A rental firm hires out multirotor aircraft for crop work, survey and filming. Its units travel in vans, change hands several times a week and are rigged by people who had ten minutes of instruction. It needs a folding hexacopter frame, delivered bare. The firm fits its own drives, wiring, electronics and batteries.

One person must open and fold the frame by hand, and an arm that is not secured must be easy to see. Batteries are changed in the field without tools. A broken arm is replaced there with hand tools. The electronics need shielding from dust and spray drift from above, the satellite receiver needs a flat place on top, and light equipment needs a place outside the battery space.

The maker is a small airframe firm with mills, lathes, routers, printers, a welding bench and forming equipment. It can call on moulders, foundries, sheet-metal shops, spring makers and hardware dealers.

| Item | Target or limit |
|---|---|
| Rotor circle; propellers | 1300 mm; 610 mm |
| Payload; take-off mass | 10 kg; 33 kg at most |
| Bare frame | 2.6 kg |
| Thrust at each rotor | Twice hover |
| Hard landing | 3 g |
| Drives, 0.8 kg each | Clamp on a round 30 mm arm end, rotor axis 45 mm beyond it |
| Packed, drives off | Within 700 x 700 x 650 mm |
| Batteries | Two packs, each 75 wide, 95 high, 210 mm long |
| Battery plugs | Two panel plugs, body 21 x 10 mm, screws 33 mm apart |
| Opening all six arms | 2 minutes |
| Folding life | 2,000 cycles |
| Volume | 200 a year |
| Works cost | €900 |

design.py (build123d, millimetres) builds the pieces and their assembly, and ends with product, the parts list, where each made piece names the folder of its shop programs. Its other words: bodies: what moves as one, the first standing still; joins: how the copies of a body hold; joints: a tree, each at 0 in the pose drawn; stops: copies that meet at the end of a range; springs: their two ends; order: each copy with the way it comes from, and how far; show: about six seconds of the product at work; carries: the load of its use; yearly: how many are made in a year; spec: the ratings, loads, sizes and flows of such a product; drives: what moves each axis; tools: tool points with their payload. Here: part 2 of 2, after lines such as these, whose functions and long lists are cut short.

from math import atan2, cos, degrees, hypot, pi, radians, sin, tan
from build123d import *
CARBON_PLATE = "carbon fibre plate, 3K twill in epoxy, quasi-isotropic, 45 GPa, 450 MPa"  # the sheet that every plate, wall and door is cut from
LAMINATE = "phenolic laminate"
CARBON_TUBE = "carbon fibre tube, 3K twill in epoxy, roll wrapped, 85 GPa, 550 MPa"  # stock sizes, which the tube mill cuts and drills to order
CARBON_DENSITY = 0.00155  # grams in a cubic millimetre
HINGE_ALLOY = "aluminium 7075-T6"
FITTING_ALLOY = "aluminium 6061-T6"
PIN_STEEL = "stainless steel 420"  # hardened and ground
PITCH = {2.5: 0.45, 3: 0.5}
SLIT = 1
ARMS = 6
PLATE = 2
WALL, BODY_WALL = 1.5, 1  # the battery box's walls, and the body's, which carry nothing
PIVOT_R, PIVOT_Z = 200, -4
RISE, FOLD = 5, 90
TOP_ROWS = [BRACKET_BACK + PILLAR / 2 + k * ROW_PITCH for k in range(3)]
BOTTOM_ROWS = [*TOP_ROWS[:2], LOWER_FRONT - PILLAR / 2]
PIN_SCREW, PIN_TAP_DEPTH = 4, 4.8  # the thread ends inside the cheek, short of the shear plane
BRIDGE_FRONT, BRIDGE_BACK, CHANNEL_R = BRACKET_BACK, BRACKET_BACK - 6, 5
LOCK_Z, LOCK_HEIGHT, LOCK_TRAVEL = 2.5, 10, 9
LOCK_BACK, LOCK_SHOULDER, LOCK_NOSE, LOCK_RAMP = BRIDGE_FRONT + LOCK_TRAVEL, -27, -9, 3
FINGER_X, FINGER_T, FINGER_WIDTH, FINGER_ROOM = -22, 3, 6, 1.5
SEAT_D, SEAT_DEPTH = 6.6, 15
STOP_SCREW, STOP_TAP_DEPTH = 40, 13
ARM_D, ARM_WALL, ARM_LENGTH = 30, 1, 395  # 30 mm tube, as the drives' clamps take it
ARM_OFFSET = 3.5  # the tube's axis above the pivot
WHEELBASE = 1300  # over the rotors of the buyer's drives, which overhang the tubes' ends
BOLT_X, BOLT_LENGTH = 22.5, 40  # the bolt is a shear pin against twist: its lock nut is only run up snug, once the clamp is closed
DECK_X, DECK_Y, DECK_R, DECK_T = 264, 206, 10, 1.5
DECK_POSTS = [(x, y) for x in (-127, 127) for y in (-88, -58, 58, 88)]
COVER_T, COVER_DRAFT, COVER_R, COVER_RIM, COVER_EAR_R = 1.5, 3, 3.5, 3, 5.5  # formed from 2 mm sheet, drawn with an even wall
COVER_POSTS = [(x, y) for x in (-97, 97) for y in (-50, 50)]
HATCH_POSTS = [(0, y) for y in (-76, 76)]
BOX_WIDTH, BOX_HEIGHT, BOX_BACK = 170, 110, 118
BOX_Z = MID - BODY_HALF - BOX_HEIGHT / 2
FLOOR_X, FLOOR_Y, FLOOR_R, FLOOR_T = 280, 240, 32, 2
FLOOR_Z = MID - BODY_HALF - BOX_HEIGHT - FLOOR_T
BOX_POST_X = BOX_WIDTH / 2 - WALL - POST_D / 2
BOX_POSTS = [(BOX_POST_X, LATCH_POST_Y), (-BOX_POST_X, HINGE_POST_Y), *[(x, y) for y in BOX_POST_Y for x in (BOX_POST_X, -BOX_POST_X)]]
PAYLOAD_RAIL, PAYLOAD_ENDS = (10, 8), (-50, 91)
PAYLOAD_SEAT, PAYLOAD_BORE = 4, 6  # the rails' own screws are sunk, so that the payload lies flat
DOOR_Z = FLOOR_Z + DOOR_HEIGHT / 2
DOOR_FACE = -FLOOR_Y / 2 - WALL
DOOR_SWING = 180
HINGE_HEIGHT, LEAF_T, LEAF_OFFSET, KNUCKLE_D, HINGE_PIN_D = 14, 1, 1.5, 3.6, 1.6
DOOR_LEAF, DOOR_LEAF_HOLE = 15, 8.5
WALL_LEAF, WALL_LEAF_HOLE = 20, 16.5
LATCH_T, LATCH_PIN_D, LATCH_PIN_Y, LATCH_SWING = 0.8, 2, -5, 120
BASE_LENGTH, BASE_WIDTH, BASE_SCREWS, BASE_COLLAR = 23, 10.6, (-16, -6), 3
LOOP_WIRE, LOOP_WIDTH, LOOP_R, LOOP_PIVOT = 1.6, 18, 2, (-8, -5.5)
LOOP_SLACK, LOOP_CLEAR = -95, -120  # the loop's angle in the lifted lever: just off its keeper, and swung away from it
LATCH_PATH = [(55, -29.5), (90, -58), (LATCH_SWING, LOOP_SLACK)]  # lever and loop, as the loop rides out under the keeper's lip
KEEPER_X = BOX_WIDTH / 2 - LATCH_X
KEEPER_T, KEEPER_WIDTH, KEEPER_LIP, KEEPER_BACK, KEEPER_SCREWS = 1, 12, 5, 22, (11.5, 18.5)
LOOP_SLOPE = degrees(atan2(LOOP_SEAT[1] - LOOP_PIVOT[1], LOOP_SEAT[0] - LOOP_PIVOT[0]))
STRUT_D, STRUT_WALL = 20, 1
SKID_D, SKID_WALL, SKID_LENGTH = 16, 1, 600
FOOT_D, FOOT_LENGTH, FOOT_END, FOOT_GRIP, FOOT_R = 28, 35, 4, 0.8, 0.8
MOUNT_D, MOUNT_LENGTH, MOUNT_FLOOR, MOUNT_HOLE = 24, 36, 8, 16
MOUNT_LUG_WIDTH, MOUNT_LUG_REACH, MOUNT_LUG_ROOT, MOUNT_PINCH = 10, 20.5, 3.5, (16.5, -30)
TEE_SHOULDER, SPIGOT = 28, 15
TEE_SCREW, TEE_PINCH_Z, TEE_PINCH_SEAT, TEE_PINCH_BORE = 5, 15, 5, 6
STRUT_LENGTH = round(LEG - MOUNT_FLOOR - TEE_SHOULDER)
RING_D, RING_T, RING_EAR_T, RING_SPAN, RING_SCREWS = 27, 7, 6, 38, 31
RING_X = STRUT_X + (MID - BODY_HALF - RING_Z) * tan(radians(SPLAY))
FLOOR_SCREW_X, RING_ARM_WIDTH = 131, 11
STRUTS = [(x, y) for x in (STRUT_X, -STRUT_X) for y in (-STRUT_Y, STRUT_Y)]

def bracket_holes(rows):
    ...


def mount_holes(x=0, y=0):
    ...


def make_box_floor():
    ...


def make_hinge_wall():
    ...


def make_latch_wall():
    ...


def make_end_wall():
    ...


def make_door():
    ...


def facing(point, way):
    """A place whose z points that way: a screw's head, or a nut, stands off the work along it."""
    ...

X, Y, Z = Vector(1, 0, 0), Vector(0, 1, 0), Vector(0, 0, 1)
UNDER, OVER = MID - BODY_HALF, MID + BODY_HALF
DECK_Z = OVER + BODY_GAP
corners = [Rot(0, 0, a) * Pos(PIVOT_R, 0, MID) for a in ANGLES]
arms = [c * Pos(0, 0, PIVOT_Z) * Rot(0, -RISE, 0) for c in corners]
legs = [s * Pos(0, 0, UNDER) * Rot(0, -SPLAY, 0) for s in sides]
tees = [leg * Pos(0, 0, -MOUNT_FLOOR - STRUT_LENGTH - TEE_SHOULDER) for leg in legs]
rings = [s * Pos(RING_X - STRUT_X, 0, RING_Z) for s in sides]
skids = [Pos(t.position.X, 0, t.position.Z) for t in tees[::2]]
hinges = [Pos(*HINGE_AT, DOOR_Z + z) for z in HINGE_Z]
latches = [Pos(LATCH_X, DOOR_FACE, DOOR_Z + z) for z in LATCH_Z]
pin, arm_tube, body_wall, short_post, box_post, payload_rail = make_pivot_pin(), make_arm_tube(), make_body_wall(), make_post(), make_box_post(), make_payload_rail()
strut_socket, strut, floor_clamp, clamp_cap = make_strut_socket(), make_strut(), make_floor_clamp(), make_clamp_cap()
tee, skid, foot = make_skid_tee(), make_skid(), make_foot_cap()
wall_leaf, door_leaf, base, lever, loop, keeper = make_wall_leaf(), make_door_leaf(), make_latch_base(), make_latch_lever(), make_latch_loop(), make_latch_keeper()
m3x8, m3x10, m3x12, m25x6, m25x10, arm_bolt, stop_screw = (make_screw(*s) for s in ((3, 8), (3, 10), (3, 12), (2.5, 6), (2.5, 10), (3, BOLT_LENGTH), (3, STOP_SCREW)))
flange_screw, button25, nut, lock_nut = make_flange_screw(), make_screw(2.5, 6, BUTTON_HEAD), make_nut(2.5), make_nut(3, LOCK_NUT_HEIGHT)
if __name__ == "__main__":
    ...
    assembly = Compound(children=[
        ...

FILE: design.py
        *[facing((*p, UNDER), -Z) * m3x8 for p in bracket_holes(BOTTOM_ROWS) + COVER_POSTS + HATCH_POSTS],  # Bottom screw
        *[Pos(*p, OVER) * m3x8 for p in bracket_holes(TOP_ROWS) + HATCH_POSTS],  # Top screw
        *[Pos(*p, OVER + COVER_T) * m3x10 for p in COVER_POSTS],  # Cover screw
        *[facing((*p, OVER - PLATE), -Z) * m3x8 for p in DECK_POSTS],  # Deck screw
        *[Pos(*p, DECK_Z + DECK_T) * m3x8 for p in DECK_POSTS],  # Deck screw
        Pos(0, 0, FLOOR_Z) * make_box_floor(),  # Box floor-1
        Plane.YZ.location * Pos(0, BOX_Z, -BOX_WIDTH / 2) * make_hinge_wall(),  # Hinge wall-1
        Plane.YZ.location * Pos(0, BOX_Z, BOX_WIDTH / 2 - WALL) * make_latch_wall(),  # Latch wall-1
        Pos(0, BOX_BACK, BOX_Z) * Rot(90, 0, 0) * make_end_wall(),  # End wall-1
        Pos(0, DOOR_FACE + WALL, DOOR_Z) * Rot(90, 0, 0) * make_door(),  # Door-1
        *[Pos(*p, FLOOR_Z + FLOOR_T) * box_post for p in BOX_POSTS],  # Box post
        *[Pos(*p, UNDER + PLATE) * m3x8 for p in BOX_POSTS],  # Box screw
        *[facing((*p, FLOOR_Z), -Z) * m3x8 for p in BOX_POSTS[:2]],  # Box screw
        *[Pos(x, 0, FLOOR_Z) * payload_rail for x in (BOX_POST_X, -BOX_POST_X)],  # Payload rail
        *[facing((*p, FLOOR_Z - PAYLOAD_SEAT), -Z) * m3x12 for p in BOX_POSTS[2:]],  # Rail screw
        *[h * wall_leaf for h in hinges],  # Wall leaf
        *[h * door_leaf for h in hinges],  # Door leaf
        *[h * facing((LEAF_OFFSET - LEAF_T, WALL_LEAF_HOLE, 0), -X) * button25 for h in hinges],  # Hinge screw
        *[h * facing((DOOR_LEAF_HOLE, LEAF_OFFSET - LEAF_T, 0), -Y) * button25 for h in hinges],  # Hinge screw
        *[h * facing((LEAF_OFFSET + WALL, WALL_LEAF_HOLE, 0), X) * nut for h in hinges],  # Hinge nut
        *[h * facing((DOOR_LEAF_HOLE, LEAF_OFFSET + WALL, 0), Y) * nut for h in hinges],  # Hinge nut
        *[p * base for p in latches],  # Latch base
        *[p * lever for p in latches],  # Latch lever
        *[p * Pos(*LOOP_PIVOT) * Rot(0, 0, LOOP_SLOPE) * loop for p in latches],  # Latch loop
        *[p * keeper for p in latches],  # Latch keeper
        *[p * facing((x, WALL, 0), Y) * button25 for p in latches for x in BASE_SCREWS],  # Latch screw
        *[p * facing((KEEPER_X + KEEPER_T, y, 0), X) * button25 for p in latches for y in KEEPER_SCREWS],  # Keeper screw
        *[p * facing((KEEPER_X - WALL, y, 0), -X) * nut for p in latches for y in KEEPER_SCREWS],  # Keeper nut
        *[leg * strut_socket for leg in legs],  # Strut socket
        *[Pos(*p, UNDER + PLATE) * m3x8 for s in STRUTS for p in mount_holes(*s)],  # Socket screw
        *[leg * facing((MOUNT_PINCH[0], -MOUNT_LUG_WIDTH / 2, MOUNT_PINCH[1]), -Y) * m3x10 for leg in legs],  # Strut clamp screw
        *[leg * Pos(0, 0, -MOUNT_FLOOR) * Rot(0, 90, 0) * strut for leg in legs],  # Strut
        *[r * floor_clamp for r in rings],  # Floor clamp
        *[r * clamp_cap for r in rings],  # Clamp cap
        *[r * facing((SLIT / 2 + RING_EAR_T, j * RING_SCREWS / 2, 0), X) * m3x12 for r in rings for j in (-1, 1)],  # Cap screw
        *[r * Pos(FLOOR_SCREW_X - RING_X, 0, RING_T / 2 + FLOOR_T) * m3x8 for r in rings],  # Floor screw
        *[t * tee for t in tees],  # Skid tee
        *[t * facing((-TEE_PINCH_SEAT, 0, TEE_PINCH_Z), -X) * m3x12 for t in tees],  # Tee clamp screw
        *[t * facing(way * STRUT_D / 2 + Z * (TEE_SHOULDER + TEE_SCREW), way) * m25x6 for t in tees for way in (X, -X)],  # Tee screw
        *[s * Rot(0, 0, 90) * Pos(-SKID_LENGTH / 2, 0, 0) * skid for s in skids],  # Skid
        *[s * facing(way * (SKID_LENGTH / 2 + FOOT_END), -way) * foot for s in skids for way in (-Y, Y)],  # Foot cap
    ])


# The product
def copies(name, first, last=None):
    return [f"{name}-{n}" for n in range(first, (last or first) + 1)]


def point(place, x=0, y=0, z=0):
    return list((place * Pos(x, y, z)).position)


def heading(place, way):
    return list((place * Pos(way)).position - place.position)


def put(names, way=None, travel=20, place=Location()):
    return {"put": names} if way is None else {"put": names, "from": heading(place, way), "travel": travel}


def made(name, material, finish, **words):
    return {name: {"folder": name.lower().replace(" ", "_"), "material": material, "finish": finish, **words}}


def bought(item, *names, **words):
    return {name: {"bought": item, "finish": "blackened steel", **words} for name in names}


TAKE_OFF, PAYLOAD, FRAME, DRIVE = 33, 10, 2.6, 0.8  # kilograms: the most that flies, the payload, the bare frame, and each of the buyer's drives
GRAVITY, FULL_THROTTLE, HARD_LANDING = 9.81, 2, 3  # the last two in multiples of the weight
ROTOR_AT = point(arms[0], (WHEELBASE / 2 - PIVOT_R) / cos(radians(RISE)), 0, ARM_OFFSET)
CARBON, BLACK, RED = "#2e3034 plastic", "#1f2023 anodised", "#c4161c anodised"
HINGE, LATCH = "miniature offset butt hinge 14 x 35", "miniature corner draw latch 38 x 20 with keeper"
pieces = {}
for name in ("Bottom plate", "Top plate", "Port wall", "Body wall", "Deck", "Box floor", "Hinge wall", "Latch wall", "End wall", "Door"):
    pieces |= made(name, LAMINATE, CARBON, stock=CARBON_PLATE)
for name, d, wall, length in (("Arm tube", ARM_D, ARM_WALL, ARM_LENGTH), ("Strut", STRUT_D, STRUT_WALL, STRUT_LENGTH), ("Skid", SKID_D, SKID_WALL, SKID_LENGTH)):
    pieces |= bought(f"{CARBON_TUBE}, {d} x {d - 2 * wall} x {length}", name, material="carbon fibre", finish=CARBON, grams=round(CARBON_DENSITY * pi * (d - wall) * wall * length))
for name in ("Post", "Box post", "Payload rail", "Strut socket", "Floor clamp", "Clamp cap", "Skid tee"):
    pieces |= made(name, FITTING_ALLOY, BLACK)
pieces |= made("Hinge bracket", HINGE_ALLOY, BLACK) | made("Arm socket", HINGE_ALLOY, BLACK) | made("Lock slide", HINGE_ALLOY, RED)
pieces |= made("Lock spring", "stainless steel 304", "stainless steel") | made("Pivot pin", PIN_STEEL, "stainless steel")
pieces |= made("Cover", "ABS", "#17181a plastic") | made("Foot cap", "rubber EPDM", "black rubber")
pieces |= bought("ISO4762 M3x8", "Bottom screw", "Top screw", "Deck screw", "Box screw", "Socket screw", "Floor screw")
pieces |= bought("ISO4762 M3x10", "Cover screw", "Strut clamp screw") | bought("ISO4762 M3x12", "Rail screw", "Cap screw", "Tee clamp screw")
pieces |= bought("ISO4762 M2.5x6", "Tee screw") | bought("ISO4762 M2.5x10", "Arm clamp screw")
pieces |= bought(f"ISO4762 M3x{BOLT_LENGTH}", "Arm bolt") | bought(f"ISO4762 M3x{STOP_SCREW}", "Stop screw")
pieces |= bought("ISO7380 M2.5x6", "Hinge screw", "Latch screw", "Keeper screw")
pieces |= bought(f"flanged button head screw M3 x {PIN_SCREW}", "Pivot screw", material="bolt steel 23MnB4", threads=[{"male": True, "d": 3, "pitch": PITCH[3], "from": [0, 0, 0], "to": [0, 0, -PIN_SCREW]}])
pieces |= bought("ISO10511 M3", "Arm nut") | bought("ISO4032 M2.5", "Hinge nut", "Keeper nut")
pieces |= bought(HINGE, "Wall leaf", "Door leaf", material="mild steel S235", grams=2)
for name, grams in (("Latch base", 2), ("Latch lever", 4), ("Latch loop", 1), ("Latch keeper", 2.5)):
    pieces |= bought(LATCH, name, material="stainless steel 304", finish="stainless steel", grams=grams)
pieces["Latch loop"]["flexible"] = True
pieces["Latch base"]["threads"] = [{"male": False, "d": 2.5, "pitch": PITCH[2.5], "from": [x, 0, 0], "to": [x, -BASE_COLLAR, 0]} for x in BASE_SCREWS]

bodies = {"frame": ["Bottom plate-1"], "door": ["Door-1", *copies("Door leaf", 1, 3), *copies("Hinge screw", 4, 6), *copies("Hinge nut", 4, 6), *copies("Latch base", 1, 2), *copies("Latch screw", 1, 4)]}
joints, stops, springs, joins, hinge_steps, arm_steps = [], [], [], [], [], []
for n, (corner, arm) in enumerate(zip(corners, arms), 1):
    bracket_n, socket_n, slide_n, stop_n, tube_n = (f"{name}-{n}" for name in ("Hinge bracket", "Arm socket", "Lock slide", "Stop screw", "Arm tube"))
    clamp_screws = copies("Arm clamp screw", 2 * n - 1, 2 * n)
    bodies[f"arm {n}"] = [socket_n, tube_n, *clamp_screws, f"Arm bolt-{n}", f"Arm nut-{n}"]
    bodies[f"slide {n}"] = [slide_n, stop_n]
    joints += [
        {"name": f"fold {n}", "type": "hinge", "on": "frame", "moves": f"arm {n}", "at": point(arm), "axis": heading(arm, Y), "range": [0, FOLD], "after": {f"lock {n}": LOCK_TRAVEL}, "holds_by": [slide_n, socket_n]},
        {"name": f"lock {n}", "type": "slide", "on": "frame", "moves": f"slide {n}", "at": point(corner, FINGER_X, 0, LOCK_Z), "axis": heading(corner, -X), "range": [0, LOCK_TRAVEL]},
    ]
    stops += [{"joint": f"fold {n}", "at": at, "between": [socket_n, bracket_n]} for at in (0, FOLD)]
    stops += [{"joint": f"lock {n}", "at": 0, "between": [stop_n, bracket_n]}, {"joint": f"lock {n}", "at": LOCK_TRAVEL, "between": [slide_n, bracket_n]}]
    springs += [{"copy": f"Lock spring-{n}", "from": ["frame", point(corner, BRIDGE_FRONT, 0, LOCK_Z)], "to": [f"slide {n}", point(corner, LOCK_BACK + SEAT_DEPTH, 0, LOCK_Z)]}]
    joins += [[socket_n, tube_n, "clamp"]]
    # Each hinge is built and its lock is set on the bench; it is screwed down before the next one comes.
    hinge_steps += [
        {"group": f"hinge {n}", "steps": [
            {"group": f"lock {n}", "steps": [put([slide_n]), put([f"Lock spring-{n}"], -X, 25, corner)]},
            put([bracket_n]), put([f"@lock {n}"], X, 65, corner), put([stop_n], -X, 45, corner),
            put([socket_n], X, 30, arm), put([f"Pivot pin-{n}"], Y, 35, arm), put([f"Pivot screw-{n}"], -Y, 10, arm)]},
        put([f"@hinge {n}"], Z, 40), put(copies("Bottom screw", 6 * n - 5, 6 * n), -Z),
    ]
    arm_steps += [put([tube_n], X, 40, arm), put([f"Arm bolt-{n}"], Z, 45, arm), put(clamp_screws, Y, 25, arm), put([f"Arm nut-{n}"], -Z, 10, arm)]


def both_latches(lever, loop):
    return {f"{joint} {n}": value for joint, value in (("latch", lever), ("loop", loop)) for n in (1, 2)}


latches_lift, latches_open = [both_latches(*angles) for angles in LATCH_PATH], both_latches(LATCH_SWING, LOOP_CLEAR)
joints += [{"name": "door", "type": "hinge", "on": "frame", "moves": "door", "at": point(hinges[1]), "axis": [0, 0, -1], "range": [0, DOOR_SWING], "after": latches_open, "holds_by": ["Latch loop-1", "Latch keeper-1"]}]
stops += [{"joint": "door", "at": 0, "between": ["Door-1", "Box post-1"]}]
for n, latch in enumerate(latches, 1):
    bodies[f"lever {n}"], bodies[f"bail {n}"] = [f"Latch lever-{n}"], [f"Latch loop-{n}"]
    joints += [
        # The lever goes first, with the free loop riding on its keeper; "after" only keeps the loop off the door
        {"name": f"latch {n}", "type": "hinge", "on": "door", "moves": f"lever {n}", "at": point(latch, 0, LATCH_PIN_Y), "axis": [0, 0, 1], "range": [0, LATCH_SWING], "after": {f"loop {n}": LOOP_SLACK}, "holds_by": [f"Latch lever-{n}", f"Latch base-{n}"]},
        {"name": f"loop {n}", "type": "hinge", "on": f"lever {n}", "moves": f"bail {n}", "at": point(latch, *LOOP_PIVOT), "axis": [0, 0, 1], "range": [-LATCH_SWING, 0], "holds_by": "hand"},
    ]
    stops += [{"joint": f"latch {n}", "at": 0, "between": [f"Latch lever-{n}", "Door-1"]}]

for n in range(1, len(STRUTS) + 1):
    joins += [[f"Strut socket-{n}", f"Strut-{n}", "clamp"], [f"Floor clamp-{n}", f"Strut-{n}", "clamp"], [f"Skid tee-{n}", f"Skid-{(n + 1) // 2}", "clamp"], [f"Foot cap-{n}", f"Skid-{(n + 1) // 2}", "press"]]
# The tees' screws clock the struts, and the tees slide on the skid until both struts are home: every clamp is closed after that.
gear_steps = []
for n, (leg, ring) in enumerate(zip(legs[::2], rings[::2]), 1):
    front, back = 2 * n - 1, 2 * n
    gear_steps += [
        {"group": f"leg {n}", "steps": [
            put([f"Skid-{n}"]), put([f"Skid tee-{front}"], -Y, 260), put([f"Skid tee-{back}"], Y, 260), put([f"Foot cap-{front}"], -Y, 40), put([f"Foot cap-{back}"], Y, 40),
            put(copies("Strut", front, back), Z, 20, leg),
            put([f"Tee screw-{2 * k - 1}" for k in (front, back)], X, 10, leg), put([f"Tee screw-{2 * k}" for k in (front, back)], -X, 10, leg)]},
        put([f"@leg {n}"], -Z, 130, leg), put(copies("Strut clamp screw", front, back), -Y, 20, leg),
        put(copies("Clamp cap", front, back), X, 20, ring), put(copies("Cap screw", 2 * front - 1, 2 * back), X, 20, ring),
        put(copies("Tee clamp screw", front, back), -X, 20, leg),
    ]


def one_by_one(name, first, last, way, screw, start, each=1):
    """Each copy is held against the plate and screwed from the other side before the next one comes."""
    return [step for k in range(last - first + 1) for step in (put(copies(name, first + k), way), put(copies(screw, start + each * k, start + each * (k + 1) - 1), -way))]


order = [
    put(["Bottom plate-1"]),
    *one_by_one("Post", 1, 6, Z, "Bottom screw", 37), *one_by_one("Strut socket", 1, 4, -Z, "Socket screw", 1, 4), *one_by_one("Box post", 1, 6, -Z, "Box screw", 1),
    *hinge_steps,
    put(["Port wall-1", *copies("Body wall", 1, 5)], Z, 50),
    # The screws under the deck's posts get permanent threadlocker, so that those on top always come out first.
    {"group": "top", "steps": [put(["Top plate-1"]), *one_by_one("Post", 7, 14, Z, "Deck screw", 1)]},
    put(["@top"], Z, 30), put(copies("Top screw", 1, 38), Z),
    {"group": "door", "steps": [
        put(["Door-1"]),
        *[put([f"Latch base-{n}", f"Latch lever-{n}", f"Latch loop-{n}"], -Y) for n in (1, 2)], put(copies("Latch screw", 1, 4), Y),
        *[put([f"Wall leaf-{n}", f"Door leaf-{n}"], -X) for n in (1, 2, 3)],
        put(copies("Hinge screw", 4, 6), -Y), put(copies("Hinge nut", 4, 6), Y),
        put(["Hinge wall-1"], Y), put(copies("Hinge screw", 1, 3), -X), put(copies("Hinge nut", 1, 3), X)]},
    {"group": "box", "steps": [
        put(["Box floor-1"]), put(copies("Floor clamp", 1, 4), -Z), put(copies("Floor screw", 1, 4), Z),
        put(["@door"], Z, 115), put(["Latch wall-1"], Z, 115), put(copies("Latch keeper", 1, 2), -Y, 30),
        put(copies("Keeper screw", 1, 4), X), put(copies("Keeper nut", 1, 4), -X), put(["End wall-1"], Z, 115)]},
    put(["@box"], -Z, 115), put(copies("Box screw", 7, 8), -Z),
    put(copies("Payload rail", 1, 2), -Z), put(copies("Rail screw", 1, 4), -Z),
    *gear_steps, *arm_steps,
    put(["Cover-1"], Z, 50), put(copies("Cover screw", 1, 4), Z), put(["Deck-1"], Z), put(copies("Deck screw", 9, 16), Z),
]


def every(joint, value):
    return {f"{joint} {n}": value for n in range(1, ARMS + 1)}


product = {
    "name": "Folding hexacopter frame, 1300 mm",
    "yearly": 200,
    "pieces": pieces,
    "bodies": bodies,
    "joins": joins,
    "joints": joints,
    "stops": stops,
    "springs": springs,
    "order": order,
    "show": [
        *[{"move": move, "seconds": 0.15, "steady": True} for move in latches_lift],
        {"move": latches_open, "seconds": 0.2},
        {"move": {"door": 100}, "seconds": 0.7},
        {"move": {"door": 0}, "seconds": 0.6},
        *[{"move": move, "seconds": 0.15, "steady": True} for move in (*latches_lift[::-1], both_latches(0, 0))],
        {"move": every("lock", LOCK_TRAVEL), "seconds": 0.4},
        {"move": every("fold", FOLD), "seconds": 1.6},
        {"move": every("fold", 0), "seconds": 1.6},
        {"move": every("lock", 0), "seconds": 0.3},
    ],
    "drives": [],  # the frame is sold bare: its arms, locks and door are set by hand
    "tools": [{"on": f"Payload rail-{n}", "at": [x, 0, FLOOR_Z - PAYLOAD_RAIL[1]], "payload_kg": PAYLOAD / 2} for n, x in enumerate((BOX_POST_X, -BOX_POST_X), 1)],  # each rail takes half
    "carries": [
        {"on": ["Box floor-1"], "newtons": round(GRAVITY * (TAKE_OFF - PAYLOAD - FRAME - ARMS * DRIVE))},  # batteries
        {"on": copies("Payload rail", 1, 2), "newtons": round(GRAVITY * PAYLOAD)},
    ],
    "spec": {
        "grams": round(1000 * FRAME),
        "size": [None, None, 580],
        "loads": [
            {"on": "Arm tube-1", "newtons": round(FULL_THROTTLE * GRAVITY * TAKE_OFF / ARMS), "way": [0, 0, 1], "at": ROTOR_AT},
            {"on": "Arm tube-1", "newtons": round(HARD_LANDING * GRAVITY * DRIVE), "way": [0, 0, -1], "at": ROTOR_AT},
            {"on": "Skid tee-1", "newtons": round(HARD_LANDING * GRAVITY * TAKE_OFF / len(STRUTS)), "way": [0, 0, 1], "at": point(tees[0])},
        ],
    },
}
